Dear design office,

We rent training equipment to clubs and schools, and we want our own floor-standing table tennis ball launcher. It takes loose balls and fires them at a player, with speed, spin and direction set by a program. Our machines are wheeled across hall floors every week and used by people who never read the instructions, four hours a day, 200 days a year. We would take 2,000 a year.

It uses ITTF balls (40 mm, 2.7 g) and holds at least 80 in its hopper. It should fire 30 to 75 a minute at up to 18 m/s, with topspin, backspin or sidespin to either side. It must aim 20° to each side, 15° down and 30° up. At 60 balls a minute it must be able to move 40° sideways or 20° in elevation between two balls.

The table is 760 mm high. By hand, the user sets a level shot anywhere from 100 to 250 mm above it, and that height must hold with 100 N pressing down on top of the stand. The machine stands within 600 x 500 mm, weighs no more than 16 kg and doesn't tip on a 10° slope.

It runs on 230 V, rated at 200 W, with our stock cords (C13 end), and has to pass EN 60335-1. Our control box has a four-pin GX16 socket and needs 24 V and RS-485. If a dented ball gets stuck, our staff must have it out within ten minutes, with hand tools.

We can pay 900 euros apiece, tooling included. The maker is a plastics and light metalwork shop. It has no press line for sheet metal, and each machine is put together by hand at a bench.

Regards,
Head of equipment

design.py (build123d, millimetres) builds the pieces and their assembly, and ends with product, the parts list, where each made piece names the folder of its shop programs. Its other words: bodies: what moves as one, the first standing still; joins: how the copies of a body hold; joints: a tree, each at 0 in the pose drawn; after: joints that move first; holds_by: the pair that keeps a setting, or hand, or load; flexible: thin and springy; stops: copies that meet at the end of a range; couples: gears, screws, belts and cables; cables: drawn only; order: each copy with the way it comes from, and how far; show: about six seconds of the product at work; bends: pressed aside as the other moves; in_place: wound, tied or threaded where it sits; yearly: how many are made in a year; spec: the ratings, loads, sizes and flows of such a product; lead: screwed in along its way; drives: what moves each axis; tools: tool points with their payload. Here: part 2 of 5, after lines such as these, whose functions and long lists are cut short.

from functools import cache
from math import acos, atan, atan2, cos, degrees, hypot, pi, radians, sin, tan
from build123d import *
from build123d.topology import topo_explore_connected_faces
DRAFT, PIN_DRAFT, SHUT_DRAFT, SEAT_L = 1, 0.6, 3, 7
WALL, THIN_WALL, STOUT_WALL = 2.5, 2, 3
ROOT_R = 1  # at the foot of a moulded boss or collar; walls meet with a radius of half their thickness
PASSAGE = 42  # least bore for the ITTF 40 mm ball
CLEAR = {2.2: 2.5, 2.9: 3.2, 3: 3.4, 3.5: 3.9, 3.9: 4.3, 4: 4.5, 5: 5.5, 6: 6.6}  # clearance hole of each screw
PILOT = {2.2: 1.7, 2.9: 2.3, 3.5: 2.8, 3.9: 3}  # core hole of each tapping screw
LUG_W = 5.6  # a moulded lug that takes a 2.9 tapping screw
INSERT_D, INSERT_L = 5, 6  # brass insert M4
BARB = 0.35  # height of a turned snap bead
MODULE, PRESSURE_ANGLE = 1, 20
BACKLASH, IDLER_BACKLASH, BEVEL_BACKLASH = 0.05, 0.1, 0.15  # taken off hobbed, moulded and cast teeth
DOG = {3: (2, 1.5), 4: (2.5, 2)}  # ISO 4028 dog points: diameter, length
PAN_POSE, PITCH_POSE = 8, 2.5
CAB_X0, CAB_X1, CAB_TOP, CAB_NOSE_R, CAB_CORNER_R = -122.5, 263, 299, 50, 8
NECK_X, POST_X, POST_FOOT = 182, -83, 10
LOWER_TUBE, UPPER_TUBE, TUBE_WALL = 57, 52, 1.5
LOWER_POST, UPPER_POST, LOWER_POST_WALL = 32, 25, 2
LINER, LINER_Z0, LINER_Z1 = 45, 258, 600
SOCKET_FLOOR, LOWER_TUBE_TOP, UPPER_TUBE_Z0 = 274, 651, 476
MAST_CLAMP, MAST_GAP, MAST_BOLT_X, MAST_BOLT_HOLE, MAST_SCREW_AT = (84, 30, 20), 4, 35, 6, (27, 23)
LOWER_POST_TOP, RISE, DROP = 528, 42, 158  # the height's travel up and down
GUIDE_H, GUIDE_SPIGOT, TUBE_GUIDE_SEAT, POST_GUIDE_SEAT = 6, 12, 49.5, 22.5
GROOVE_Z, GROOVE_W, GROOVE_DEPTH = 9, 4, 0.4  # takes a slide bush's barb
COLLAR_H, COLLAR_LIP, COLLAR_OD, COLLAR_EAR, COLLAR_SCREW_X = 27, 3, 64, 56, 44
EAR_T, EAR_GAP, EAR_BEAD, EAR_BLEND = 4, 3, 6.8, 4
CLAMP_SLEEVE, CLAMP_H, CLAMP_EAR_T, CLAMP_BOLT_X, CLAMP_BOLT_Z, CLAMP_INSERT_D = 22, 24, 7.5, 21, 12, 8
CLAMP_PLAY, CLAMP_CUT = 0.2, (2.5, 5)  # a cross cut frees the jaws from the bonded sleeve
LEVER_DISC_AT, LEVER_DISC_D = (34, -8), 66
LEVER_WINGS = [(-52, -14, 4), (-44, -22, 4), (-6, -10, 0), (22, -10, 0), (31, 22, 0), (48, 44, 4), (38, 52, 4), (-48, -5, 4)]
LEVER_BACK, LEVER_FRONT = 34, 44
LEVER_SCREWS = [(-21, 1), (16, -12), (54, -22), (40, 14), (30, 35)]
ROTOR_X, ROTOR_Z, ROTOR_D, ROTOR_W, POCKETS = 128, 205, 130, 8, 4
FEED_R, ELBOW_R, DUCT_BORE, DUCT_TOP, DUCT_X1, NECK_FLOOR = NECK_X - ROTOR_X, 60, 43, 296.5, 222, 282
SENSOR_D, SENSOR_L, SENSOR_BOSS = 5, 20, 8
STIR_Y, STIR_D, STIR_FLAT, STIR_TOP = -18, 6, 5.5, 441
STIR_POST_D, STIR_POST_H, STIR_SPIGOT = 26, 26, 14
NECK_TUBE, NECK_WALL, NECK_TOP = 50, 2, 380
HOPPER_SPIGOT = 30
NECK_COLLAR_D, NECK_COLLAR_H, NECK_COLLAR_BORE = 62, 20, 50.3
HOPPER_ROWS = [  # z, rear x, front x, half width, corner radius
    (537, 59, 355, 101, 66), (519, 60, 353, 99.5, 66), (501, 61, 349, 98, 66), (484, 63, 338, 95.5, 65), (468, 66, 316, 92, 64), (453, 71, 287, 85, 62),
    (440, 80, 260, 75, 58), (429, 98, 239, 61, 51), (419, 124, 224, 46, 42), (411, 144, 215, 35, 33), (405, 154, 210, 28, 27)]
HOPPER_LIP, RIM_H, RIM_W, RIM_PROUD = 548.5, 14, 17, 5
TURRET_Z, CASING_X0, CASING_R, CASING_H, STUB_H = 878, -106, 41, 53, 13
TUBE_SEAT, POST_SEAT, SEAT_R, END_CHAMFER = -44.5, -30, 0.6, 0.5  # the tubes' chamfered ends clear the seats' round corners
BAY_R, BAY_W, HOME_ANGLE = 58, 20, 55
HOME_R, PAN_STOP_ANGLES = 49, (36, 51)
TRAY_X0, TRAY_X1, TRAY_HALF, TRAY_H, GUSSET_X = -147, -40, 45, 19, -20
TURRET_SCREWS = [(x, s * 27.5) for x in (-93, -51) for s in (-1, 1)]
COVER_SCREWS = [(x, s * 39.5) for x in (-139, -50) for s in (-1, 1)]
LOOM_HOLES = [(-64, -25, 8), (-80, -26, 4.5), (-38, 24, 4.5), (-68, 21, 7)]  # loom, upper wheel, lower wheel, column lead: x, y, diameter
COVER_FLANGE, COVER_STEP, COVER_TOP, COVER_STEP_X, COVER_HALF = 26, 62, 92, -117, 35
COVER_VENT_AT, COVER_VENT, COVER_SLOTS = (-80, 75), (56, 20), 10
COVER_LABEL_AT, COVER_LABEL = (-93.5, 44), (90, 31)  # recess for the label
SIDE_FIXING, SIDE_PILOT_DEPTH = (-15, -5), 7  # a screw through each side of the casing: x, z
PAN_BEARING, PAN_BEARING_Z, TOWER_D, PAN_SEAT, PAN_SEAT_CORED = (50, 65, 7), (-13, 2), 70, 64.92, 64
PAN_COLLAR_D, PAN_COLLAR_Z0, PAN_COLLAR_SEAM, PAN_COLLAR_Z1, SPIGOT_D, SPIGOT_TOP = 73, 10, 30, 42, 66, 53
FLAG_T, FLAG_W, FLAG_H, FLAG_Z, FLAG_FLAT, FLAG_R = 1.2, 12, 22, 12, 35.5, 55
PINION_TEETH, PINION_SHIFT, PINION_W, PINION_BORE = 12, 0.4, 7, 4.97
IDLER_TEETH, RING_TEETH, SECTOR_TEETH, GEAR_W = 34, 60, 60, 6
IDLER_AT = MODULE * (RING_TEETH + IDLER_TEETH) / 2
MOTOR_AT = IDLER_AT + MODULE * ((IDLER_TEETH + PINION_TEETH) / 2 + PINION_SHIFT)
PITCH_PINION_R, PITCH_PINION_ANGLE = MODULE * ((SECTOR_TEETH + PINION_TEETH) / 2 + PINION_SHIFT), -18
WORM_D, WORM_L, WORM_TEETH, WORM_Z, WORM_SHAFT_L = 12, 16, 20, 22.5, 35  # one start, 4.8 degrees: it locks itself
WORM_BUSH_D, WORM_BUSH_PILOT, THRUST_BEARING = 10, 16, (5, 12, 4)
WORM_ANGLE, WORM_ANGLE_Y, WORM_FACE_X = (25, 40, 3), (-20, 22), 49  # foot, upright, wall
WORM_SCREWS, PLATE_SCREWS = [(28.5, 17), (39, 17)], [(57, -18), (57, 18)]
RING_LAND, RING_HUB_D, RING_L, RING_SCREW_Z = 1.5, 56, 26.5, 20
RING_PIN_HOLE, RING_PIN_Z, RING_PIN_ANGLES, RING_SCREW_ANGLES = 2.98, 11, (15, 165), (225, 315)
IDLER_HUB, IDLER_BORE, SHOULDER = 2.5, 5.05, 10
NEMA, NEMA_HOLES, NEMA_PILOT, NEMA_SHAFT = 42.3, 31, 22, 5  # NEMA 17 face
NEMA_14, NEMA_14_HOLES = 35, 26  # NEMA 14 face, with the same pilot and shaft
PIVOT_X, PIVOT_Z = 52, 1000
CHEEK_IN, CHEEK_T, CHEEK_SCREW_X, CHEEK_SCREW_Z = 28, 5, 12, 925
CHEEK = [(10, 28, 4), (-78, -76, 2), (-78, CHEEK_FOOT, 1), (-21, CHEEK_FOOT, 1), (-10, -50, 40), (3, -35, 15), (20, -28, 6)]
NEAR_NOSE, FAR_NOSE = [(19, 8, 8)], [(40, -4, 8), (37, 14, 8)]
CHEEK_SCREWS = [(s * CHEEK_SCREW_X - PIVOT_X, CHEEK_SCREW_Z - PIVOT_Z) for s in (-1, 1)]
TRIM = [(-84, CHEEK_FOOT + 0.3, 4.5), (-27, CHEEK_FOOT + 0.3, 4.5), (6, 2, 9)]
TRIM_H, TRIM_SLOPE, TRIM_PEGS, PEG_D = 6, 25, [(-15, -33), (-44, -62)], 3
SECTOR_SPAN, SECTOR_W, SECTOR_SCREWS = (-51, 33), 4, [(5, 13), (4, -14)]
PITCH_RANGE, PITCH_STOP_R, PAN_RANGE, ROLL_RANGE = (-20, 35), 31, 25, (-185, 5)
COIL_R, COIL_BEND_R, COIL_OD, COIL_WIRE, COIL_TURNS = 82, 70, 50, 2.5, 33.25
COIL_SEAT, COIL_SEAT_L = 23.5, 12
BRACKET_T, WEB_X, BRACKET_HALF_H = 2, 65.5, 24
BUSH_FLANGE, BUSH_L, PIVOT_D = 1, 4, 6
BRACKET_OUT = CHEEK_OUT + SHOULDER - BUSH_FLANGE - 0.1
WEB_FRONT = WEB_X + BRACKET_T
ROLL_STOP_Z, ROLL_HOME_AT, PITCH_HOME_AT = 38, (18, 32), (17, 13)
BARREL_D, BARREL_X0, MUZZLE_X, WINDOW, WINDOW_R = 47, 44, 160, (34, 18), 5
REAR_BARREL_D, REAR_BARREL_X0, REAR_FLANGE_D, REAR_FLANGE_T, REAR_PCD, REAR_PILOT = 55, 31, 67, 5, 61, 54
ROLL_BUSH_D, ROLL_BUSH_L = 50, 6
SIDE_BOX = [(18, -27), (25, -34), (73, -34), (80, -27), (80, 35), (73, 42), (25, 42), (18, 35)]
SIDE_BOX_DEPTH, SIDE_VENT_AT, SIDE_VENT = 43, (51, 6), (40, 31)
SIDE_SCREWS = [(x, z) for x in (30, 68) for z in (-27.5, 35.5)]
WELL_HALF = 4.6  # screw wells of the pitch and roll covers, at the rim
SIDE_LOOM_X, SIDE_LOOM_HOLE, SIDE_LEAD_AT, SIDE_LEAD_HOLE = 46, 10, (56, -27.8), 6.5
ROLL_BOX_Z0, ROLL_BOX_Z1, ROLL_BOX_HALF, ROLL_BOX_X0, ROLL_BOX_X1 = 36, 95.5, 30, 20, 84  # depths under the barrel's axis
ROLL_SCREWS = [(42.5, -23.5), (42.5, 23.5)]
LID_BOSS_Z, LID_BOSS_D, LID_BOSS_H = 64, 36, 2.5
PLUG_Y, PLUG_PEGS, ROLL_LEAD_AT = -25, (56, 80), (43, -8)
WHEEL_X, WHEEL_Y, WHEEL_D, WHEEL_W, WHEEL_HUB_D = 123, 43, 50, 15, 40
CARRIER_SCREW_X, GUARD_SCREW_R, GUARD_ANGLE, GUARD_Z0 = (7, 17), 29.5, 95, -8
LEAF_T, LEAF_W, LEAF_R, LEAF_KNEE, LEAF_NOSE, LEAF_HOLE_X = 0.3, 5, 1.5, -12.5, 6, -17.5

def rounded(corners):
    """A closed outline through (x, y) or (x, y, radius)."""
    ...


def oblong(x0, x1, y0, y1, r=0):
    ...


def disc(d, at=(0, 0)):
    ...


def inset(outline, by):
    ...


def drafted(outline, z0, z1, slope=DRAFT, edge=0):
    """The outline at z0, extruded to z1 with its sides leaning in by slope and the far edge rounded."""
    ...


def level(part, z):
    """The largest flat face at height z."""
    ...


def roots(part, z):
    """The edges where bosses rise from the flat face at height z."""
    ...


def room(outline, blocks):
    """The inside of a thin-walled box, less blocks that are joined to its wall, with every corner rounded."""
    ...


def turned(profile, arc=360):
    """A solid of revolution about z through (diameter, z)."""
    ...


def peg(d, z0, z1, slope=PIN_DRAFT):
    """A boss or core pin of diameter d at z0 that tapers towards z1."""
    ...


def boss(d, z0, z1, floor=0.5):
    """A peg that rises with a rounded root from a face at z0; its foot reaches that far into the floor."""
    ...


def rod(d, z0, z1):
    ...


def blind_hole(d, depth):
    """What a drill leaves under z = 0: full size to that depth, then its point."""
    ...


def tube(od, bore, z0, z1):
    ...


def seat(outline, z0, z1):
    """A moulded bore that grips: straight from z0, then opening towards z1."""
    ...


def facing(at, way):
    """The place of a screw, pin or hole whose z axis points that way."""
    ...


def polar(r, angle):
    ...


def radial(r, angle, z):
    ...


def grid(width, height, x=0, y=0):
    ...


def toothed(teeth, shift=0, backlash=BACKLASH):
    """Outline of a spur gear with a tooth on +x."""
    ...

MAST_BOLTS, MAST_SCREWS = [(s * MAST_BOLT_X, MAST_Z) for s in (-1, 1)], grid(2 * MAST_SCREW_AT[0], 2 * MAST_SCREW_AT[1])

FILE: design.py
STIR_POST = [(STIR_SPIGOT - 1, -8), (STIR_SPIGOT + 2 * BARB, -STOUT_WALL - 0.8), (STIR_SPIGOT + 2 * BARB, -STOUT_WALL - 0.2), (STIR_SPIGOT, -STOUT_WALL - 0.2), (STIR_SPIGOT, 0),
             (STIR_POST_D, 0), (STIR_POST_D, STIR_POST_H - 2), (STIR_POST_D - 4, STIR_POST_H)]


def make_stirrer_post():
    with BuildPart() as post:
        add(turned([(0, -8), *STIR_POST, (0, STIR_POST_H)]))
        Hole((STIR_D + 0.2) / 2)
    return post.part


# ================================================================ hopper; heights from the neck tube's top
def hopper_outline(row, by=0):
    _, x0, x1, half, r = row
    return oblong(x0 - NECK_X + by, x1 - NECK_X - by, by - half, half - by, r - by)


@cache
def bowl(wall):
    """The bowl as a solid, made smaller by a wall."""
    rows, top = HOPPER_ROWS, HOPPER_ROWS[0][0] - NECK_TOP
    with BuildPart() as form:
        for k, row in enumerate(rows):
            above, below = rows[max(k - 1, 0)], rows[min(k + 1, len(rows) - 1)]
            lean = atan2(above[3] - below[3], above[0] - below[0]) if k else 0
            with BuildSketch(Plane.XY.offset(row[0] - NECK_TOP + wall * sin(lean))):
                add(hopper_outline(row, wall * cos(lean)))
        loft()
        add(drafted(hopper_outline(rows[0], wall), top, HOPPER_LIP - NECK_TOP, -DRAFT))
    return form.part


def make_hopper(drilled=True):
    throat, seat, bore = HOPPER_ROWS[-1][0] - NECK_TOP, NECK_COLLAR_H / 2, NECK_TUBE - 2 * NECK_WALL
    with BuildPart() as hopper:
        add(bowl(0))
        add(turned([(0, 0), (NECK_TUBE - 0.2, 0), (NECK_TUBE, seat), (NECK_TUBE + 2, throat), (0, throat)]))
        add(peg(bore - 0.6, 0, -HOPPER_SPIGOT))
        add(bowl(WALL), mode=Mode.SUBTRACT)
        add(turned([(0, -HOPPER_SPIGOT), (PASSAGE, -HOPPER_SPIGOT), (PASSAGE + 0.6, 0), (NECK_TUBE - 3, throat), (NECK_TUBE, throat + 3), (0, throat + 3)]), mode=Mode.SUBTRACT)
        if drilled:
            with Locations((ROTOR_X - NECK_X, STIR_Y)):
                Hole(STIR_D / 2 + 1)
    return hopper.part


def make_hopper_rim():
    lip = (HOPPER_LIP - HOPPER_ROWS[0][0]) * tan(radians(DRAFT))
    edge = lambda by: hopper_outline(HOPPER_ROWS[0], by)
    with BuildPart() as rim:
        add(drafted(edge(-RIM_PROUD), WALL - RIM_H, WALL, 3, edge=3))
        add(drafted(edge(WALL - RIM_PROUD), WALL - RIM_H, 0, 3, edge=WALL / 2), mode=Mode.SUBTRACT)
        add(drafted(edge(WALL - lip + 0.4), 0, -8))  # tongue that centres it in the bowl
        fillet(roots(rim, 0), ROOT_R / 2)  # clear of the bowl's lip
        add(drafted(edge(WALL + 2.2), -8, 0, edge=ROOT_R), mode=Mode.SUBTRACT)
        add(drafted(edge(RIM_W - RIM_PROUD - 1.5), WALL, 0, 30), mode=Mode.SUBTRACT)
    return rim.part


def make_neck_tube():
    return tube(NECK_TUBE, NECK_TUBE - 2 * NECK_WALL, 0, NECK_TOP - NECK_FLOOR)


NECK_COLLAR = [(NECK_COLLAR_D - 2, 0), (NECK_COLLAR_D, 1), (NECK_COLLAR_D, NECK_COLLAR_H - 1), (NECK_COLLAR_D - 2, NECK_COLLAR_H)]
NECK_SET_SCREWS = (NECK_COLLAR_H / 4, 3 * NECK_COLLAR_H / 4)


def make_neck_collar():
    with BuildPart() as collar:
        add(turned([(NECK_COLLAR_BORE, 0), *NECK_COLLAR, (NECK_COLLAR_BORE, NECK_COLLAR_H)]))
        with Locations(*[facing((0, 0, z), (0, 1, 0)) for z in NECK_SET_SCREWS]):
            add(rod(3, 0, NECK_COLLAR_D), mode=Mode.SUBTRACT)
    return collar.part


# ================================================================ columns
UPPER_POST_Z0 = LOWER_POST_TOP - RISE


def make_lower_tube():
    return tube(LOWER_TUBE, LOWER_TUBE - 2 * TUBE_WALL, 0, LOWER_TUBE_TOP - SOCKET_FLOOR)


MAST_TAP, MAST_DRILL = 10, 14


def make_mast_clamp():
    """One of two halves that grip the lower tube, and are screwed to the band's top and the chassis plate; z from its top."""
    length, width, height = MAST_CLAMP
    with BuildPart() as clamp:
        add(drafted(oblong(-length / 2, length / 2, MAST_GAP / 2, MAST_GAP / 2 + width), -height, 0, 0))
        Hole(LOWER_TUBE / 2)
        with Locations(*[facing((x, 0, -height / 2), (0, 1, 0)) for x, _ in MAST_BOLTS]):
            Hole(MAST_BOLT_HOLE / 2)
        with Locations(*MAST_SCREWS[1::2]):
            add(blind_hole(4.2, MAST_DRILL), mode=Mode.SUBTRACT)
            add(rod(5, 0, -MAST_TAP), mode=Mode.SUBTRACT)
    return clamp.part


def guide_seat(d):
    """The bore for a slide bush, with the groove for its barb."""
    groove = d + 2 * GROOVE_DEPTH
    return turned([(0, 0), (d, 0), (d, GROOVE_Z), (groove, GROOVE_Z), (groove, GROOVE_Z + GROOVE_W), (0, GROOVE_Z + GROOVE_W)])


def make_upper_tube():
    with BuildPart() as upper:
        add(tube(UPPER_TUBE, UPPER_TUBE - 2 * TUBE_WALL, 0, TURRET_Z + TUBE_SEAT - UPPER_TUBE_Z0))
        chamfer(upper.faces().sort_by(Axis.Z)[-1].outer_wire().edges(), END_CHAMFER)
        add(guide_seat(TUBE_GUIDE_SEAT), mode=Mode.SUBTRACT)
    return upper.part


def make_liner():
    return tube(LINER, PASSAGE, 0, LINER_Z1 - LINER_Z0)


def make_lower_post():
    return tube(LOWER_POST, LOWER_POST - 2 * LOWER_POST_WALL, 0, LOWER_POST_TOP - CAB_TOP)


def make_upper_post():
    with BuildPart() as post:
        add(tube(UPPER_POST, UPPER_POST - 2 * TUBE_WALL, 0, TURRET_Z + POST_SEAT - UPPER_POST_Z0))
        chamfer(post.faces().sort_by(Axis.Z)[-1].outer_wire().edges(), END_CHAMFER)
        add(guide_seat(POST_GUIDE_SEAT), mode=Mode.SUBTRACT)
    return post.part


def guide_profile(slides_in, sits_in):
    """Outside of a slide bush: its flange runs in the lower tube, its barbed spigot snaps into the upper one."""
    barb, catch = sits_in + 2 * BARB, GROOVE_Z + 0.2
    return [(slides_in - 1.3, -GUIDE_H), (slides_in - 0.3, 0.5 - GUIDE_H), (slides_in - 0.3, 0), (sits_in, 0), (sits_in, catch), (barb, catch), (barb, catch + 0.5), (sits_in - 0.6, GUIDE_SPIGOT)]


TUBE_GUIDE, TUBE_GUIDE_BORE = guide_profile(LOWER_TUBE - 2 * TUBE_WALL, TUBE_GUIDE_SEAT), LINER + 0.6
POST_GUIDE, POST_GUIDE_BORE = guide_profile(LOWER_POST - 2 * LOWER_POST_WALL, POST_GUIDE_SEAT), POST_GUIDE_SEAT - 3


def make_tube_bush():
    return turned([(TUBE_GUIDE_BORE, -GUIDE_H), *TUBE_GUIDE, (TUBE_GUIDE_BORE, GUIDE_SPIGOT)])


def make_post_bush():
    return turned([(POST_GUIDE_BORE, -GUIDE_H), *POST_GUIDE, (POST_GUIDE_BORE, GUIDE_SPIGOT)])


COLLAR_SCREW_Z = COLLAR_LIP - COLLAR_H / 2
EAR, CLAMP_EAR = EAR_GAP / 2 + EAR_T, EAR_GAP / 2 + CLAMP_EAR_T  # outer faces of the ears


def make_tube_collar(drilled=True):
    foot, out, tip = COLLAR_LIP - COLLAR_H, EAR + 0.15, COLLAR_EAR - EAR_BEAD / 2
    beads = [(tip, s * (EAR - 0.7)) for s in (-1, 1)]
    with BuildSketch() as outline:
        Circle(COLLAR_OD / 2)
        add(oblong(0, tip, -out, out))
        fillet(outline.vertices().filter_by_position(Axis.X, 1, COLLAR_OD / 2), EAR_BLEND)
        with Locations(*beads):  # each ear ends in a bead
            Circle(EAR_BEAD / 2)
    with BuildPart() as collar:
        add(drafted(outline.sketch, foot, COLLAR_LIP, PIN_DRAFT))
        with Locations(*beads):  # cored from below
            add(peg(EAR_BEAD - 2 * THIN_WALL, foot, 0), mode=Mode.SUBTRACT)
        add(seat(disc(LOWER_TUBE), 0, foot), mode=Mode.SUBTRACT)
        Hole((UPPER_TUBE + 0.3) / 2)
        add(drafted(oblong(0, COLLAR_EAR + 2, -EAR_GAP / 2 - 0.3, EAR_GAP / 2 + 0.3), foot, COLLAR_LIP, PIN_DRAFT), mode=Mode.SUBTRACT)
        if drilled:
            with Locations(facing((COLLAR_SCREW_X, 0, COLLAR_SCREW_Z), (0, 1, 0))):
                Hole(CLEAR[5] / 2)
    return collar.part


def clamp_cut():
    """The cross cut under the height clamp's jaws."""
    low, high = CLAMP_CUT
    return Location(Plane.YZ) * drafted(oblong(-LOWER_POST, LOWER_POST, low, high), 1, 2 * CLAMP_BOLT_X, -PIN_DRAFT)


def make_height_clamp(drilled=True):
    out, sleeve, bore, jaw = CLAMP_EAR, LOWER_POST + 2 * STOUT_WALL, UPPER_POST + CLAMP_PLAY, CLAMP_CUT[1]
    with BuildPart() as clamp:
        add(peg(sleeve, 0, -CLAMP_SLEEVE))
        add(peg(sleeve, 0, WALL, 10))
        add(peg(UPPER_POST + 2 * STOUT_WALL + 0.5, 0, CLAMP_H))
        add(drafted(oblong(0, CLAMP_BOLT_X + 8, -out - 0.04, out + 0.04, 2), jaw, CLAMP_H, PIN_DRAFT))
        for s in (-1, 1):  # the ears are cored between two webs that the washer bears on
            middle = s * (out - CLAMP_EAR_T / 2)
            add(drafted(oblong(CLAMP_BOLT_X - 6, CLAMP_BOLT_X + 5, middle - 1.3, middle + 1.3, 1), CLAMP_H, jaw + WALL, PIN_DRAFT), mode=Mode.SUBTRACT)
        add(peg(LOWER_POST + 0.15, 0, -CLAMP_SLEEVE, -PIN_DRAFT), mode=Mode.SUBTRACT)
        add(turned([(0, 0), (bore + 0.2, 0), (bore, jaw), (bore, jaw + SEAT_L), (bore + 0.3, CLAMP_H), (0, CLAMP_H)]), mode=Mode.SUBTRACT)
        add(clamp_cut(), mode=Mode.SUBTRACT)
        add(drafted(oblong(0, 2 * CLAMP_BOLT_X, -EAR_GAP / 2 - 0.2, EAR_GAP / 2 + 0.2), CLAMP_H, jaw, PIN_DRAFT), mode=Mode.SUBTRACT)
        if drilled:
            with Locations(facing((CLAMP_BOLT_X, 0, CLAMP_BOLT_Z), (0, 1, 0))):
                Hole(CLEAR[6] / 2)
                add(rod(CLAMP_INSERT_D, 0, 2 * out), mode=Mode.SUBTRACT)
    return clamp.part


def lever_outline(by=0):
    with BuildSketch() as outline:
        add(rounded(LEVER_WINGS))
        add(disc(LEVER_DISC_D, LEVER_DISC_AT))
    return inset(outline.sketch, by) if by else outline.sketch


LEVER_HUB_END = CLAMP_EAR + 1.6


def make_clamp_lever():
    floor = LEVER_BACK + WALL
    with BuildSketch() as head:
        RegularPolygon(4.96, 6, major_radius=False)
    with BuildPart() as lever:
        add(drafted(lever_outline(), LEVER_FRONT, LEVER_BACK, 2))
        add(drafted(lever_outline(THIN_WALL), LEVER_FRONT, floor, 2, edge=WALL / 2), mode=Mode.SUBTRACT)
        add(peg(12.6, LEVER_BACK, LEVER_HUB_END))
        with Locations(*LEVER_SCREWS):
            add(peg(5.2, floor, LEVER_FRONT))
        fillet(roots(lever, LEVER_BACK) + roots(lever, floor), ROOT_R)
        add(peg(17, floor, floor + 4))
        add(drafted(head.sketch, floor, floor + 4, 0), mode=Mode.SUBTRACT)
        add(peg(CLEAR[6] + 0.2, LEVER_HUB_END, floor), mode=Mode.SUBTRACT)
        with Locations(*LEVER_SCREWS):
            add(rod(PILOT[2.2], floor, LEVER_FRONT), mode=Mode.SUBTRACT)
    return lever.part


def make_lever_cover():
    with BuildPart() as cover:
        add(drafted(lever_outline(), 0, THIN_WALL, 3, edge=0.8))
        with Locations(*LEVER_SCREWS):
            Hole(CLEAR[2.2] / 2)
    return cover.part


# ================================================================ turret
def casing_outline(by=0):
    with BuildSketch() as outline:
        add(rounded([(CASING_X0, -CASING_R, 8), (0, -CASING_R), (0, CASING_R), (CASING_X0, CASING_R, 8)]))
        Circle(CASING_R)
        with PolarLocations(0, 1, start_angle=HOME_ANGLE):  # bay for the home sensor
            add(oblong(0, BAY_R, -BAY_W / 2, BAY_W / 2, 6))
        fillet(outline.vertices().sort_by_distance((*polar(CASING_R, HOME_ANGLE), 0))[:2], STOUT_WALL / 2)
    return inset(outline.sketch, by) if by else outline.sketch


SIDE_FIXINGS = [facing((SIDE_FIXING[0], s * CASING_R, SIDE_FIXING[1]), (0, s, 0)) for s in (-1, 1)]


def make_turret_casing(drilled=True):
    floor, stub = STOUT_WALL - CASING_H, UPPER_TUBE + 2 * WALL
    with BuildPart() as casing:
        add(drafted(casing_outline(), 0, -CASING_H, edge=2))
        add(drafted(casing_outline(STOUT_WALL), 0, floor, edge=STOUT_WALL / 2), mode=Mode.SUBTRACT)
        add(peg(stub, -CASING_H, -CASING_H - STUB_H))
        add(peg(stub, floor, TUBE_SEAT + STOUT_WALL))
        with Locations((POST_X, 0)):
            add(peg(UPPER_POST + 2 * WALL + 0.75, floor, POST_SEAT + STOUT_WALL))
        with Locations(*TURRET_SCREWS):
            add(peg(11.6, floor, 0))
        fillet(roots(casing, floor) + roots(casing, -CASING_H), ROOT_R)
        add(turned([(0, -CASING_H - STUB_H), (UPPER_TUBE + 1.2, -CASING_H - STUB_H), (UPPER_TUBE + 0.55, 1 - CASING_H - STUB_H), (UPPER_TUBE + 0.25, TUBE_SEAT - SEAT_L), (UPPER_TUBE + 0.25, TUBE_SEAT), (UPPER_TUBE - 2 * TUBE_WALL, TUBE_SEAT),
                    (PASSAGE + 1, TUBE_SEAT + THIN_WALL), (PASSAGE + 1, TUBE_SEAT + STOUT_WALL), (0, TUBE_SEAT + STOUT_WALL)]), mode=Mode.SUBTRACT)
        fillet(level(casing, TUBE_SEAT).outer_wire().edges(), SEAT_R)
        with Locations((POST_X, 0)):
            add(drafted(disc(UPPER_POST + 0.75), -CASING_H, POST_SEAT, PIN_DRAFT, edge=SEAT_R), mode=Mode.SUBTRACT)
            Hole(CLEAR[6] / 2)
        with Locations(*TURRET_SCREWS):
            add(drafted(disc(7.6), -CASING_H, -STOUT_WALL, PIN_DRAFT, edge=0.4), mode=Mode.SUBTRACT)
            Hole(CLEAR[3] / 2)
        for x, y, d in LOOM_HOLES:
            with Locations((x, y)):
                add(rod(d, -CASING_H, floor), mode=Mode.SUBTRACT)
        if drilled:
            with Locations(*SIDE_FIXINGS):
                add(rod(CLEAR[2.9], 0, -STOUT_WALL - 1), mode=Mode.SUBTRACT)
    return casing.part


IDLER_BOSS = -(PAN_BEARING_Z[0] - RING_LAND + IDLER_HUB)
HOME_BOSS, LOOM_SLOT = 9, (-102, -94, -15, 15)


def pan_stop(side):
    """The rib that the home flag meets at one end of the pan."""
    with BuildSketch() as rib:
        Circle(CASING_R - 0.4)
        Circle(PAN_COLLAR_D / 2 + 0.7, mode=Mode.SUBTRACT)
        add(rounded([(0, 0), *[polar(BAY_R, HOME_ANGLE + side * a) for a in PAN_STOP_ANGLES[::side]]]), mode=Mode.INTERSECT)
    return rib.sketch


def make_platform(machined=True):
    (low, high), od, width, t = PAN_BEARING_Z, PAN_SEAT if machined else PAN_SEAT_CORED, PAN_BEARING[2], STOUT_WALL
    mouth, shoulder = PAN_SEAT + 0.8, PAN_SEAT - 3
    lead, (x, z) = (mouth - od) / 2, SIDE_FIXING
    tray = oblong(TRAY_X0, TRAY_X1, -TRAY_HALF, TRAY_HALF, 5)
    with BuildPart() as platform:
        with BuildSketch():
            add(casing_outline())
        extrude(amount=t)
        add(drafted(rounded([(TRAY_X0, -TRAY_HALF, 5), (GUSSET_X, -TRAY_HALF), (GUSSET_X, TRAY_HALF), (TRAY_X0, TRAY_HALF, 5)]), 0, TRAY_H))
        for pocket in (inset(tray, t), oblong(TRAY_X1 - 0.3, 0, t - TRAY_HALF, TRAY_HALF - t, 2)):  # the tray, and the room between its gussets
            add(drafted(pocket, TRAY_H, t, edge=t / 2), mode=Mode.SUBTRACT)
        for end in (low, high + width):  # tower for two 6810 bearings
            add(peg(TOWER_D, 0, end))
        fillet(roots(platform, 0) + [e for e in platform.edges().filter_by_position(Axis.Z, t - 0.01, t + 0.01).filter_by(GeomType.CIRCLE) if abs(e.radius - TOWER_D / 2) < 0.1], WALL / 2)
        add(turned([(0, low), (mouth, low), (od, low + lead), (od, low + width), (shoulder, low + width), (shoulder - 0.2, high), (od, high), (od, high + width - lead), (mouth, high + width), (0, high + width)]), mode=Mode.SUBTRACT)
        for s in (-1, 1):  # lips that locate it in the casing, the pan stops, and lugs for the side screws
            add(drafted(oblong(CASING_X0 + 22, GUSSET_X - 10, s * (CASING_R - t - 1.8), s * (CASING_R - t - 0.1)), 0, -2, 3))
            add(drafted(pan_stop(s), t, FLAG_Z + 3, PIN_DRAFT))
            add(drafted(oblong(x - LUG_W / 2, x + LUG_W / 2, s * (PAN_SEAT / 2 - 1.5), s * (CASING_R - t)), 0, z - LUG_W / 2))
        if machined:
            with Locations(*[place * Pos(0, 0, -t) for place in SIDE_FIXINGS]):
                add(blind_hole(PILOT[2.9], SIDE_PILOT_DEPTH), mode=Mode.SUBTRACT)
        with Locations((-IDLER_AT, 0)):
            add(boss(9.6, 0, -IDLER_BOSS))
            add(peg(4.4, -IDLER_BOSS, t), mode=Mode.SUBTRACT)
            add(rod(INSERT_D, -IDLER_BOSS, INSERT_L - IDLER_BOSS), mode=Mode.SUBTRACT)
        with Locations(*COVER_SCREWS):
            add(boss(7, t, TRAY_H))
            add(peg(PILOT[2.9] + 0.1, TRAY_H, t + 1), mode=Mode.SUBTRACT)
        with Locations((-MOTOR_AT, 0)):
            Hole((NEMA_PILOT + 0.1) / 2)
        with Locations(*grid(NEMA_HOLES, NEMA_HOLES, -MOTOR_AT), *TURRET_SCREWS):
            Hole(CLEAR[3] / 2)
        add(drafted(oblong(*LOOM_SLOT, 3), 0, t, 0), mode=Mode.SUBTRACT)
        with Locations(polar(HOME_R, HOME_ANGLE)):
            add(boss(9, t, HOME_BOSS))
            add(rod(SENSOR_D, 0, HOME_BOSS) if machined else peg(4.2, HOME_BOSS, 0), mode=Mode.SUBTRACT)
    return platform.part


def cover_form(by):
    """The drive cover as a solid, or the room inside a wall of that thickness."""
    x0, x1, half, r = TRAY_X0 + 3 + by, TRAY_X1 - 3 - by, COVER_HALF - by, 3 if by else 5
    with BuildPart() as form:
        add(drafted(oblong(COVER_STEP_X + by, x1, -half, half, r), TRAY_H, COVER_TOP - by, edge=by / 2 or 3))
        if not by:  # the root of the step runs out into the side walls
            add(drafted(oblong(TRAY_X0, TRAY_X1, -TRAY_HALF, TRAY_HALF), COVER_STEP - 1, COVER_STEP, 0))
            fillet(roots(form, COVER_STEP), WALL / 2)
            add(drafted(oblong(x0, x1, -half, half, r), TRAY_H, COVER_TOP), mode=Mode.INTERSECT)
        add(drafted(oblong(x0, x1, -half, half, r), TRAY_H, COVER_STEP - by, edge=by / 2))
        add(drafted(oblong(TRAY_X0 + 0.3 + by, TRAY_X1 - 0.3 - by, 0.3 - TRAY_HALF + by, TRAY_HALF - 0.3 - by, r), TRAY_H, COVER_FLANGE - by, edge=by / 2))
        fillet(roots(form, COVER_FLANGE - by), ROOT_R)
    return form.part


def make_drive_cover():
    x, z = COVER_VENT_AT
    face = COVER_HALF - (z - TRAY_H) * tan(radians(DRAFT))
    with BuildPart() as cover:
        add(cover_form(0))
        add(cover_form(WALL), mode=Mode.SUBTRACT)
        with Locations(*COVER_SCREWS):
            add(boss(7, COVER_FLANGE - WALL, TRAY_H))
            add(peg(CLEAR[2.9] + 0.2, TRAY_H, COVER_FLANGE), mode=Mode.SUBTRACT)
        with BuildSketch(Plane.XZ.offset(face - 0.8)):
            with Locations((x, z)):
                RectangleRounded(*COVER_VENT, 1)
        extrude(amount=2, mode=Mode.SUBTRACT)
        with BuildSketch(Plane.XZ.offset(face)):
            with Locations((x, z)), GridLocations(5.2, 0, COVER_SLOTS, 1):
                Rectangle(2.4, COVER_VENT[1] - 5)
        extrude(amount=-2 * WALL, mode=Mode.SUBTRACT)
        with BuildSketch(Plane((0, -COVER_HALF, TRAY_H), x_dir=(1, 0, 0), z_dir=(0, *polar(1, 180 - DRAFT)))):
            with Locations((COVER_LABEL_AT[0], COVER_LABEL_AT[1] - TRAY_H)):
                RectangleRounded(*COVER_LABEL, 1)
        extrude(amount=0.5, both=True, mode=Mode.SUBTRACT)
    return cover.part


SLEEVE_Z0 = PAN_BEARING_Z[0] - RING_L - 0.5
COIL_TURN, COIL_END_X = 90 - PITCH_POSE, REAR_BARREL_X0 + COIL_SEAT_L - COIL_WIRE / 2
COIL_START = PIVOT_Z - PIVOT_X * tan(radians(PITCH_POSE)) - COIL_R * tan(radians(COIL_TURN / 2)) - TURRET_Z
SLEEVE_SHANK = [(BARREL_D - 1.04, SLEEVE_Z0), (BARREL_D - 0.04, SLEEVE_Z0 + 0.5), (BARREL_D - 0.04, PAN_BEARING_Z[0] + 0.3), (PAN_BEARING[0] - 1, PAN_BEARING_Z[0] + 0.3), (PAN_BEARING[0] + 0.02, PAN_BEARING_Z[0] + 0.8),
                (PAN_BEARING[0] + 0.02, PAN_COLLAR_Z0 - 1), (PAN_BEARING[0] + 3.5, PAN_COLLAR_Z0 - 1), (PAN_BEARING[0] + 3.5, PAN_COLLAR_Z0), (PAN_COLLAR_D - 1, PAN_COLLAR_Z0), (PAN_COLLAR_D, PAN_COLLAR_Z0 + 0.5)]
SLEEVE_TOP = [(PAN_COLLAR_D, PAN_COLLAR_SEAM), (PAN_COLLAR_D - 1.2, PAN_COLLAR_SEAM), (PAN_COLLAR_D - 1.2, PAN_COLLAR_Z1 - 0.5), (PAN_COLLAR_D - 2.2, PAN_COLLAR_Z1), (SPIGOT_D, PAN_COLLAR_Z1), (SPIGOT_D, SPIGOT_TOP - 2), (SPIGOT_D - 4, SPIGOT_TOP)]
SLEEVE_SOCKET = [(COIL_OD + 4.5, SPIGOT_TOP), (COIL_OD + 1.6, CHEEK_SCREW_Z - TURRET_Z), (COIL_OD, COIL_SEAT + COIL_SEAT_L), (COIL_OD, COIL_SEAT), (PASSAGE, COIL_SEAT)]
FLAG_SCREW_Z = (FLAG_Z + 9, FLAG_Z + 17)
COIL_RUNS = (COIL_START - COIL_SEAT - COIL_WIRE / 2, 2 * (COIL_R - COIL_BEND_R) * sin(radians(COIL_TURN / 2)),
             COIL_END_X + (PIVOT_X - COIL_R * (1 - cos(radians(COIL_TURN)))) / cos(radians(PITCH_POSE)))  # the straights before, between and after its two bends
COIL_PITCH = (sum(COIL_RUNS) + COIL_BEND_R * radians(COIL_TURN)) / COIL_TURNS
COIL_SCREW_Z, COIL_SCREW_X = round(COIL_SEAT + COIL_WIRE / 2 + 1.5 * COIL_PITCH, 1), round(COIL_END_X - 1.5 * COIL_PITCH, 1)  # a dog point between two coils at each end


def make_pan_sleeve():
    with BuildPart() as sleeve:
        add(turned([(PASSAGE, SLEEVE_Z0), *SLEEVE_SHANK, *SLEEVE_TOP, *SLEEVE_SOCKET]))
        for s in (-1, 1):  # flats for the cheeks
            add(drafted(oblong(-SPIGOT_D, SPIGOT_D, s * CHEEK_IN, s * PAN_COLLAR_D), PAN_COLLAR_Z1, SPIGOT_TOP, 0), mode=Mode.SUBTRACT)
        with Locations(*[facing((s * CHEEK_SCREW_X, 0, CHEEK_SCREW_Z - TURRET_Z), (0, 1, 0)) for s in (-1, 1)]):
            Hole(1.5)
        with Locations(radial(0, 90, COIL_SCREW_Z)):
            add(rod(3, 0, PAN_COLLAR_D), mode=Mode.SUBTRACT)
        with PolarLocations(0, 1, start_angle=HOME_ANGLE):  # flat for the home flag
            add(drafted(oblong(FLAG_FLAT, PAN_COLLAR_D, -BAY_W, BAY_W), PAN_COLLAR_Z0, PAN_COLLAR_Z1, 0), mode=Mode.SUBTRACT)
            with Locations(*[facing((FLAG_FLAT, 0, z), (1, 0, 0)) for z in FLAG_SCREW_Z]):
                add(turned([(0, 0), (3, 0), (3, -6), (2.5, -6), (2.5, -8), (0, -8.7)]), mode=Mode.SUBTRACT)
    return sleeve.part


def make_home_flag():
    reach, t = FLAG_R - FLAG_FLAT, FLAG_T
    with BuildPart() as flag:
        with BuildSketch(Plane.XZ):
            add(rounded([(0, 0, 2 * t), (reach, 0), (reach, t), (t, t, t), (t, FLAG_H), (0, FLAG_H)]))
        extrude(amount=FLAG_W / 2, both=True)
        with Locations(*[facing((0, 0, z - FLAG_Z), (1, 0, 0)) for z in FLAG_SCREW_Z]):
            Hole(CLEAR[3] / 2)
    return flag.part


# ================================================================ gears
RING_BLANK = [(BARREL_D + 6, 0), (BARREL_D + 6, RING_LAND), (MODULE * (RING_TEETH + 2), RING_LAND), (MODULE * (RING_TEETH + 2), RING_LAND + GEAR_W),
              (RING_HUB_D, RING_LAND + GEAR_W), (RING_HUB_D, RING_L - 0.5), (RING_HUB_D - 1, RING_L)]


def make_ring_gear():
    with BuildPart() as gear:
        add(turned([(0, 0), *RING_BLANK[:2], (RING_HUB_D, RING_LAND), *RING_BLANK[-2:], (0, RING_L)]))
        with BuildSketch(Plane.XY.offset(RING_LAND)):
            add(toothed(RING_TEETH))
        extrude(amount=GEAR_W)
        Hole(BARREL_D / 2)
        for angles, z, d in ((RING_SCREW_ANGLES, RING_SCREW_Z, 4), (RING_PIN_ANGLES, RING_PIN_Z, RING_PIN_HOLE)):
            with Locations(*[facing((0, 0, z), (*polar(1, a), 0)) for a in angles]):
                add(rod(d, 0, RING_HUB_D), mode=Mode.SUBTRACT)
    return gear.part

def make_pinion():
    with BuildPart() as pinion:
        with BuildSketch():
            add(toothed(PINION_TEETH, PINION_SHIFT))
        extrude(amount=PINION_W)
        Hole(PINION_BORE / 2)
    return pinion.part


def make_idler(reamed=True):
    rim, mid = MODULE * (IDLER_TEETH - 2.5) - 2 * THIN_WALL, IDLER_HUB + GEAR_W / 2
    with BuildPart() as idler:
        with BuildSketch(Plane.XY.offset(IDLER_HUB)):
            add(toothed(IDLER_TEETH, 0, IDLER_BACKLASH))
        extrude(amount=GEAR_W)
        for s, end in ((-1, 0.1), (1, SHOULDER - 0.5)):
            add(peg(rim, mid + s * GEAR_W / 2, mid + s * WALL / 2, 3), mode=Mode.SUBTRACT)
            add(peg(9.4, mid, end))
        add(rod(IDLER_BORE, 0, SHOULDER) if reamed else peg(IDLER_BORE - 0.4, SHOULDER, 0), mode=Mode.SUBTRACT)
    return idler.part


def sector_fan():
    low, high = SECTOR_SPAN
    return rounded([(-6, -5, 4), (0, -19, 4), (12, -20), polar(27, low), polar(45, low), polar(60, 0), polar(45, high), polar(27, high), (1, 19, 4), (-6, 6, 4)])


def make_pitch_sector():
    with BuildPart() as sector:
        with BuildSketch():
            add(toothed(SECTOR_TEETH))
            add(sector_fan(), mode=Mode.INTERSECT)
        extrude(amount=SECTOR_W)
        Hole((PIVOT_D + 0.1) / 2)
        with Locations(*SECTOR_SCREWS):
            Hole(CLEAR[3] / 2)
    return sector.part


WORM_LEAD, WORM_ROOT, WORM_TIP = pi * MODULE, WORM_D - 2.5 * MODULE, WORM_D + 2 * MODULE
WORM_CHAMFER = 2.5  # runs to below the root, so that the thread starts without a feather edge
WORM_BLANK = [(WORM_TIP - 2 * WORM_CHAMFER, 0), (WORM_TIP, WORM_CHAMFER), (WORM_TIP, WORM_L - WORM_CHAMFER), (WORM_TIP - 2 * WORM_CHAMFER, WORM_L)]
WORM_HELIX = degrees(atan(MODULE / WORM_D))
PITCH_PINION_AT = polar(PITCH_PINION_R, PITCH_PINION_ANGLE)
WORM_Y = PITCH_PINION_AT[1] + (WORM_D + MODULE * WORM_TEETH) / 2


def worm_gap(d):
    """Width of the worm's groove at a diameter."""
    return WORM_LEAD / 2 + 2 * BACKLASH + (d - WORM_D) * tan(radians(PRESSURE_ANGLE))


def make_worm():
    with BuildPart() as groove:
        with BuildLine():
            Helix(WORM_LEAD, WORM_LEAD, WORM_D / 2)
        with BuildSketch(Plane.XZ):
            Polygon(*[(d / 2, s * worm_gap(d) / 2) for d, s in ((WORM_ROOT, -1), (WORM_TIP + 0.4, -1), (WORM_TIP + 0.4, 1), (WORM_ROOT, 1))], align=None)
        sweep(is_frenet=True)
    with BuildPart() as worm:
        add(turned([(PINION_BORE, 0), *WORM_BLANK, (PINION_BORE, WORM_L)]))
        for k in range(-1, int(WORM_L / WORM_LEAD) + 1):
            with Locations((0, 0, k * WORM_LEAD)):
                add(groove.part, mode=Mode.SUBTRACT)
    return worm.part


def make_worm_wheel():
    """Right-handed, at the worm's lead angle."""
    twist = degrees(2 * GEAR_W / (WORM_D * WORM_TEETH))
    with BuildPart() as wheel:
        for k in (0, 1):
            with BuildSketch(Plane.XY.offset(k * GEAR_W)):
                add(toothed(WORM_TEETH), rotation=k * twist)
        loft(ruled=True)
        Hole(PINION_BORE / 2)
    return wheel.part


WORM_BUSH_TOP, WORM_BUSH_BORE = WORM_Z - GEAR_W / 2 - 0.1, NEMA_SHAFT + 0.05
WORM_BUSH = [(WORM_BUSH_PILOT - 1, -BRACKET_T), (WORM_BUSH_PILOT - 0.04, 0.5 - BRACKET_T), (WORM_BUSH_PILOT - 0.04, BRACKET_T), (WORM_BUSH_D + 0.04, BRACKET_T), (WORM_BUSH_D + 0.04, BRACKET_T + WORM_ANGLE[2]),
             (WORM_BUSH_D - 0.4, BRACKET_T + WORM_ANGLE[2] + 1), (WORM_BUSH_D - 0.4, WORM_BUSH_TOP)]


def make_worm_bush():
    """Bearing of the worm wheel's shaft; its flange is the pilot in the head bracket."""
    return turned([(WORM_BUSH_BORE, -BRACKET_T), *WORM_BUSH, (WORM_BUSH_BORE, WORM_BUSH_TOP)])


WORM_MOTOR_HOLES = [(WORM_Y, WORM_Z, NEMA_PILOT + 0.1), *[(y, z, CLEAR[3]) for y, z in grid(NEMA_14_HOLES, NEMA_14_HOLES, WORM_Y, WORM_Z)]]
WORM_FOOT_HOLES = [(*PITCH_PINION_AT, WORM_BUSH_D), *[(*at, CLEAR[3]) for at in WORM_SCREWS]]


def make_worm_bracket():
    (foot, upright, t), x, z = WORM_ANGLE, WORM_FACE_X, BRACKET_T
    with BuildPart() as bracket:
        with BuildSketch(Plane.XZ.offset(-WORM_ANGLE_Y[1])):
            Polygon((x, z), (x, z + upright), (x - t, z + upright), (x - t, z + t), (x - foot, z + t), (x - foot, z), align=None)
        extrude(amount=WORM_ANGLE_Y[1] - WORM_ANGLE_Y[0])
        with BuildSketch(Plane.YZ.offset(x)):
            for *at, d in WORM_MOTOR_HOLES:
                add(disc(d, tuple(at)))
        extrude(amount=-t, mode=Mode.SUBTRACT)
        for *at, d in WORM_FOOT_HOLES:
            with Locations(tuple(at)):
                Hole(d / 2)
    return bracket.part


# ================================================================ neck
PITCH_MID, PITCH_HALF = sum(PITCH_RANGE) / 2, (PITCH_RANGE[1] - PITCH_RANGE[0]) / 2
PITCH_STOP_AT = polar(PITCH_STOP_R, PITCH_MID)
CHEEK_HOLES = [*[(*at, CLEAR[3]) for at in CHEEK_SCREWS], *[(*at, PEG_D) for at in TRIM_PEGS]]
NEAR_CHEEK_TAPS, FAR_CHEEK_TAPS = [(0, 0, 5), *[(*at, 3) for at in SECTOR_SCREWS]], [(0, 0, 5), (*PITCH_STOP_AT, 5)]


def arc_slot(r, start, span, width):
    with BuildSketch() as slot:
        with BuildLine() as middle:
            CenterArc((0, 0), r, start, span)
        SlotArc(middle.edges()[0], width)
    return slot.sketch


def far_cheek_blank():
    """The far cheek, with the window that the home sensor sees at the lowest pitch."""
    x, z = PITCH_HOME_AT
    with BuildSketch() as blank:
        add(rounded(CHEEK + FAR_NOSE))
        add(arc_slot(hypot(x, z), degrees(atan2(z, x)) + PITCH_RANGE[0], 8, SENSOR_D + 2), mode=Mode.SUBTRACT)
    return blank.sketch


def cheek(blank, taps):
    with BuildPart() as plate:
        with BuildSketch():
            add(blank)
        extrude(amount=CHEEK_T)
        for x, z, d in CHEEK_HOLES + taps:
            with Locations((x, z)):
                Hole(d / 2)
    return plate.part


def make_near_cheek():
    return cheek(rounded(CHEEK + NEAR_NOSE), NEAR_CHEEK_TAPS)


def make_far_cheek():
    return cheek(far_cheek_blank(), FAR_CHEEK_TAPS)


def make_near_trim():
    with BuildPart() as trim:
        add(drafted(rounded(TRIM), 0, TRIM_H, TRIM_SLOPE, edge=1.8))
        add(drafted(inset(rounded(TRIM), 1.7), 0, TRIM_H - 1.6, TRIM_SLOPE, edge=0.8), mode=Mode.SUBTRACT)
        with Locations(*TRIM_PEGS):
            add(boss(PEG_D + 0.6, TRIM_H - 1.6, 0))
            add(rod(PEG_D - 0.2, -WALL, 0))
    return trim.part


def make_far_trim():
    with BuildPart() as trim:
        add(make_near_trim())
        mirror(about=Plane.XY, mode=Mode.REPLACE)
    return trim.part


def make_guide_spring():
    """The open coil that leads the balls from the pan sleeve to the rear barrel, as it lies; x, z in its bends' plane, from where the first bend starts."""
    (foot, between, end), steps, r = COIL_RUNS, int(12 * COIL_TURNS), (COIL_OD + 0.08 - COIL_WIRE) / 2
    with BuildLine(Plane.XZ) as middle:
        Line((0, -foot), (0, 0))
        knee = JernArc((0, 0), (0, 1), COIL_BEND_R, -COIL_TURN / 2)
        run = Line(knee @ 1, knee @ 1 + (knee % 1) * between)
        elbow = JernArc(run @ 1, run % 1, COIL_BEND_R, -COIL_TURN / 2)
        Line(elbow @ 1, elbow @ 1 + (elbow % 1) * end)
    path = middle.wire()
    with BuildPart() as spring:
        with BuildLine():
            wire = Spline(*[Plane(path @ (k / steps), x_dir=(0, 1, 0), z_dir=path % (k / steps)).from_local_coords(polar(r, 30 * k)) for k in range(steps + 1)])
        with BuildSketch(Plane(wire @ 0, z_dir=wire % 0)):
            Circle(COIL_WIRE / 2)
        sweep(is_frenet=True)
    return spring.part


# ================================================================ head
def bracket_side(side):
    """The near (-1) or far (1) side of the head bracket in x, z, up to where it bends: the far one has the slot that ends the pitch."""
    h, end = BRACKET_HALF_H, WEB_X - BRACKET_T
    with BuildSketch() as plate:
        add(rounded([(-13, 0, 9), (13, -h, 8), (end, -h), (end, h), (13, h, 8)]))
        if side > 0:
            add(arc_slot(PITCH_STOP_R, -PITCH_HALF, 2 * PITCH_HALF, CLEAR[6]), mode=Mode.SUBTRACT)
    return plate.sketch


def bracket_web():
    """The front of the head bracket in y, z, between its bends."""
    h, y, box = BRACKET_HALF_H, BRACKET_OUT - 2 * BRACKET_T, ROLL_BOX_HALF
    half = [(box, -ROLL_BOX_Z1, 4), (box, -h - 6), (y - 2, -h), (y, -h), (y, h), (y - 2, h), (20, ROLL_STOP_Z + 6, 4)]
    with BuildSketch() as web:
        add(rounded(half + [(-c[0], *c[1:]) for c in half[::-1]]))
        Circle((REAR_PILOT + 0.2) / 2, mode=Mode.SUBTRACT)
        add(disc(NEMA_PILOT + 0.2, (0, -MOTOR_AT)), mode=Mode.SUBTRACT)
        with Locations(*grid(NEMA_HOLES, NEMA_HOLES, 0, -MOTOR_AT), *[polar(REAR_PCD / 2, 45 + 90 * k) for k in range(4)], *[(y, -z) for z, y in ROLL_SCREWS]):
            Circle(CLEAR[3] / 2, mode=Mode.SUBTRACT)
    return web.sketch


WEB_TAPS = [(0, -IDLER_AT, 4), (0, ROLL_STOP_Z, 4), (*ROLL_HOME_AT, SENSOR_D)]
SIDE_TAPS = {-1: [(*at, 3) for at in WORM_SCREWS + PLATE_SCREWS], 1: [(*PITCH_HOME_AT, SENSOR_D)]}
SIDE_BORES = {-1: [(0, 0, PIVOT_D + 2), (*PITCH_PINION_AT, WORM_BUSH_PILOT)], 1: [(0, 0, PIVOT_D + 2)]}


def make_head_bracket():
    t, out = BRACKET_T, BRACKET_OUT
    with BuildPart() as bracket:
        with BuildSketch(Plane.YZ.offset(WEB_X)):
            add(bracket_web())
            for y, z, d in WEB_TAPS:
                add(disc(d, (y, z)), mode=Mode.SUBTRACT)
        extrude(amount=t)
        for side in (-1, 1):
            with BuildSketch(Plane.XZ.offset(t / 2 - side * (out - t / 2))):
                add(bracket_side(side))
                for x, z, d in SIDE_BORES[side] + SIDE_TAPS[side]:
                    add(disc(d, (x, z)), mode=Mode.SUBTRACT)
            extrude(amount=-t)
            with BuildSketch():  # the bend
                with Locations((WEB_X - t, side * (out - 2 * t))):
                    Circle(2 * t)
                    Circle(t, mode=Mode.SUBTRACT)
                    Rectangle(2 * t, 2 * t, align=(Align.MIN, Align.MIN if side > 0 else Align.MAX), mode=Mode.INTERSECT)
            extrude(amount=BRACKET_HALF_H, both=True)
    return bracket.part


def side_box():
    return rounded([(x, z, 4) for x, z in SIDE_BOX])


def motor_plate_blank():
    with BuildSketch() as blank:
        add(side_box())
        add(disc(WORM_BUSH_PILOT + 0.4, PITCH_PINION_AT), mode=Mode.SUBTRACT)
        add(disc(SIDE_LEAD_HOLE, SIDE_LEAD_AT), mode=Mode.SUBTRACT)
        with Locations(*WORM_SCREWS, *PLATE_SCREWS):
            Circle(CLEAR[3] / 2, mode=Mode.SUBTRACT)
    return blank.sketch


def make_motor_plate():
    with BuildPart() as plate:
        with BuildSketch():
            add(motor_plate_blank())
        extrude(amount=BRACKET_T)
        with Locations(*SIDE_SCREWS):
            Hole(1.5)
    return plate.part


def make_pitch_cover(drilled=True):
    top, (width, height) = SIDE_BOX_DEPTH, SIDE_VENT
    wells = [oblong(x - WELL_HALF, x + WELL_HALF, z - WELL_HALF * z / abs(z), z + 2 * WELL_HALF * z / abs(z)) for x, z in SIDE_SCREWS]  # joined to the wall
    with BuildPart() as cover:
        add(drafted(side_box(), 0, top, edge=1.5))
        add(drafted(room(rounded(SIDE_BOX), wells), 0, top - THIN_WALL, edge=THIN_WALL / 2), mode=Mode.SUBTRACT)
        with Locations(*SIDE_SCREWS):
            add(peg(7, top, THIN_WALL), mode=Mode.SUBTRACT)
            Hole(CLEAR[3] / 2)
        with BuildSketch(Plane.XY.offset(top)):
            with Locations(SIDE_VENT_AT):
                RectangleRounded(width, height, 1)
        extrude(amount=-0.6, mode=Mode.SUBTRACT)
        with BuildSketch(Plane.XY.offset(top)):
            with Locations(SIDE_VENT_AT), GridLocations(0, 4, 1, 7):
                Rectangle(width - 5, 1.8)
        extrude(amount=-THIN_WALL, mode=Mode.SUBTRACT)
        if drilled:
            with Locations(facing((SIDE_LOOM_X, SIDE_BOX[1][1], top / 2), (0, 1, 0))):
                add(rod(SIDE_LOOM_HOLE, 0, 5), mode=Mode.SUBTRACT)
    return cover.part


def roll_box(by=0):
    """Outline of the roll drive's box; x down from the barrel's axis."""
    return oblong(ROLL_BOX_Z0 + by, ROLL_BOX_Z1 - by, by - ROLL_BOX_HALF, ROLL_BOX_HALF - by, 4 - by)


def make_roll_cover():
    depth = ROLL_BOX_X0 - WEB_X
    wells = [oblong(x - 2 * WELL_HALF, x + WELL_HALF, y - WELL_HALF * y / abs(y), y + 2 * WELL_HALF * y / abs(y)) for x, y in ROLL_SCREWS]  # they fill the upper corners
    with BuildPart() as cover:
        add(drafted(roll_box(), 0, depth, PIN_DRAFT, edge=1.5))
        add(drafted(room(oblong(ROLL_BOX_Z0, ROLL_BOX_Z1, -ROLL_BOX_HALF, ROLL_BOX_HALF), wells), 0, depth + THIN_WALL, PIN_DRAFT, edge=THIN_WALL / 2), mode=Mode.SUBTRACT)
        with Locations(*ROLL_SCREWS):
            add(peg(7, depth, -THIN_WALL), mode=Mode.SUBTRACT)
            Hole(CLEAR[2.9] / 2)
        for places, d in (([(x, PLUG_Y) for x in PLUG_PEGS], PEG_D), ([ROLL_LEAD_AT], 7)):
            with Locations(*places):
                add(rod(d, depth, depth + THIN_WALL), mode=Mode.SUBTRACT)
    return cover.part


def lid_notch():
    """The opening through which the idler reaches the ring gear."""
    return drafted(oblong(ROLL_BOX_Z0 - 2, ROLL_BOX_Z0 + 5, -18, 18), 0, ROLL_BOX_X1 - WEB_FRONT - THIN_WALL, 3)


def make_roll_lid():
    top = ROLL_BOX_X1 - WEB_FRONT
    crown = top + LID_BOSS_H
    with BuildPart() as lid:
        add(drafted(roll_box(), 0, top, edge=1.5))
        add(drafted(roll_box(THIN_WALL), 0, top - THIN_WALL, edge=THIN_WALL / 2), mode=Mode.SUBTRACT)
        add(drafted(disc(LID_BOSS_D, (LID_BOSS_Z, 0)), top, crown, 20, edge=1))
        add(drafted(disc(LID_BOSS_D - 2.5, (LID_BOSS_Z, 0)), top - THIN_WALL, crown - THIN_WALL, 20, edge=THIN_WALL / 2), mode=Mode.SUBTRACT)
        add(lid_notch(), mode=Mode.SUBTRACT)
        for x, y in ROLL_SCREWS:
            with Locations((x, y)):
                add(peg(6.4, top - 1, 0))
                add(peg(PILOT[2.9] + 0.1, 0, top - THIN_WALL), mode=Mode.SUBTRACT)
        with BuildSketch(Plane.XY.offset(crown)):  # vents
            with Locations((LID_BOSS_Z, 0)), GridLocations(4.5, 0, 5, 1):
                Rectangle(1.8, 22)
        extrude(amount=-THIN_WALL, mode=Mode.SUBTRACT)
    return lid.part


BARREL_COLLAR_D, BARREL_COLLAR_X1 = ROLL_BUSH_D - 0.4, BARREL_X0 + 2
ROLL_BUSH_X = (BARREL_COLLAR_X1 + 0.1, WEB_FRONT + 0.9 - ROLL_BUSH_L)
RING_X = WEB_FRONT + IDLER_HUB - RING_LAND
REAR_BARREL = [(REAR_BARREL_D - 1, REAR_BARREL_X0), (REAR_BARREL_D, REAR_BARREL_X0 + 0.5), (REAR_BARREL_D, WEB_X - REAR_FLANGE_T), (REAR_FLANGE_D, WEB_X - REAR_FLANGE_T),
               (REAR_FLANGE_D, WEB_X), (REAR_PILOT, WEB_X), (REAR_PILOT, WEB_FRONT - 0.5), (REAR_PILOT - 0.6, WEB_FRONT - 0.2)]
REAR_BORE = [(ROLL_BUSH_D + 0.8, WEB_FRONT - 0.2), (ROLL_BUSH_D, WEB_FRONT - 0.6), (ROLL_BUSH_D, ROLL_BUSH_X[1]), (BARREL_D + 1, ROLL_BUSH_X[1]),
             (BARREL_D + 1, ROLL_BUSH_X[0] + ROLL_BUSH_L), (ROLL_BUSH_D, ROLL_BUSH_X[0] + ROLL_BUSH_L), (ROLL_BUSH_D, REAR_BARREL_X0 + 0.5), (ROLL_BUSH_D + 1, REAR_BARREL_X0)]


def make_rear_barrel():
    with BuildPart() as barrel:
        add(turned(REAR_BARREL + REAR_BORE))
        with PolarLocations(REAR_PCD / 2, 4, start_angle=45):
            Hole(1.5)
        with Locations(radial(0, 180, COIL_SCREW_X)):
            add(rod(3, 0, REAR_BARREL_D), mode=Mode.SUBTRACT)
    return barrel.part


ROLL_BUSH, ROLL_BUSH_BORE = [(ROLL_BUSH_D - 0.5, 0), (ROLL_BUSH_D + 0.06, 0.4), (ROLL_BUSH_D + 0.06, ROLL_BUSH_L - 0.4), (ROLL_BUSH_D - 0.5, ROLL_BUSH_L)], BARREL_D + 0.15


def make_roll_bush():
    return turned([(ROLL_BUSH_BORE, 0), *ROLL_BUSH, (ROLL_BUSH_BORE, ROLL_BUSH_L)])


FRONT_BARREL = [(BARREL_COLLAR_D, BARREL_X0), (BARREL_COLLAR_D, BARREL_COLLAR_X1), (BARREL_D - 0.04, BARREL_COLLAR_X1), (BARREL_D - 0.04, MUZZLE_X - 0.5), (BARREL_D - 1.04, MUZZLE_X)]
FRONT_BORE = [(PASSAGE + 1, MUZZLE_X), (PASSAGE, MUZZLE_X - 0.5), (PASSAGE, BARREL_X0 + 3), (PASSAGE + 2, BARREL_X0)]
LEAF_HOLE, RING_DOG_HOLE = 12, DOG[4][0] + 0.1


def make_front_barrel():
    with BuildPart() as barrel:
        add(turned(FRONT_BARREL + FRONT_BORE))
        with BuildSketch(Plane.XZ):  # windows for the wheels
            with Locations((0, WHEEL_X)):
                RectangleRounded(WINDOW[1], WINDOW[0], WINDOW_R)
        extrude(amount=BARREL_D, both=True, mode=Mode.SUBTRACT)
        for x, d in ((LEAF_HOLE_X, LEAF_HOLE), *[(x, 3) for x in CARRIER_SCREW_X]):
            with Locations(facing((0, 0, WHEEL_X + x), (1, 0, 0))):
                Hole(d / 2)
        with Locations(*[radial(0, a, RING_X + RING_SCREW_Z) for a in RING_SCREW_ANGLES]):  # the ring gear's dog points clock it and set the end float
            add(rod(RING_DOG_HOLE, 0, BARREL_D), mode=Mode.SUBTRACT)
    return barrel.part


def guard_screws():
    return [polar(GUARD_SCREW_R, s * GUARD_ANGLE - 90) for s in (-1, 1)]


CARRIER_FOOT = BARREL_D / 2 + LEAF_T
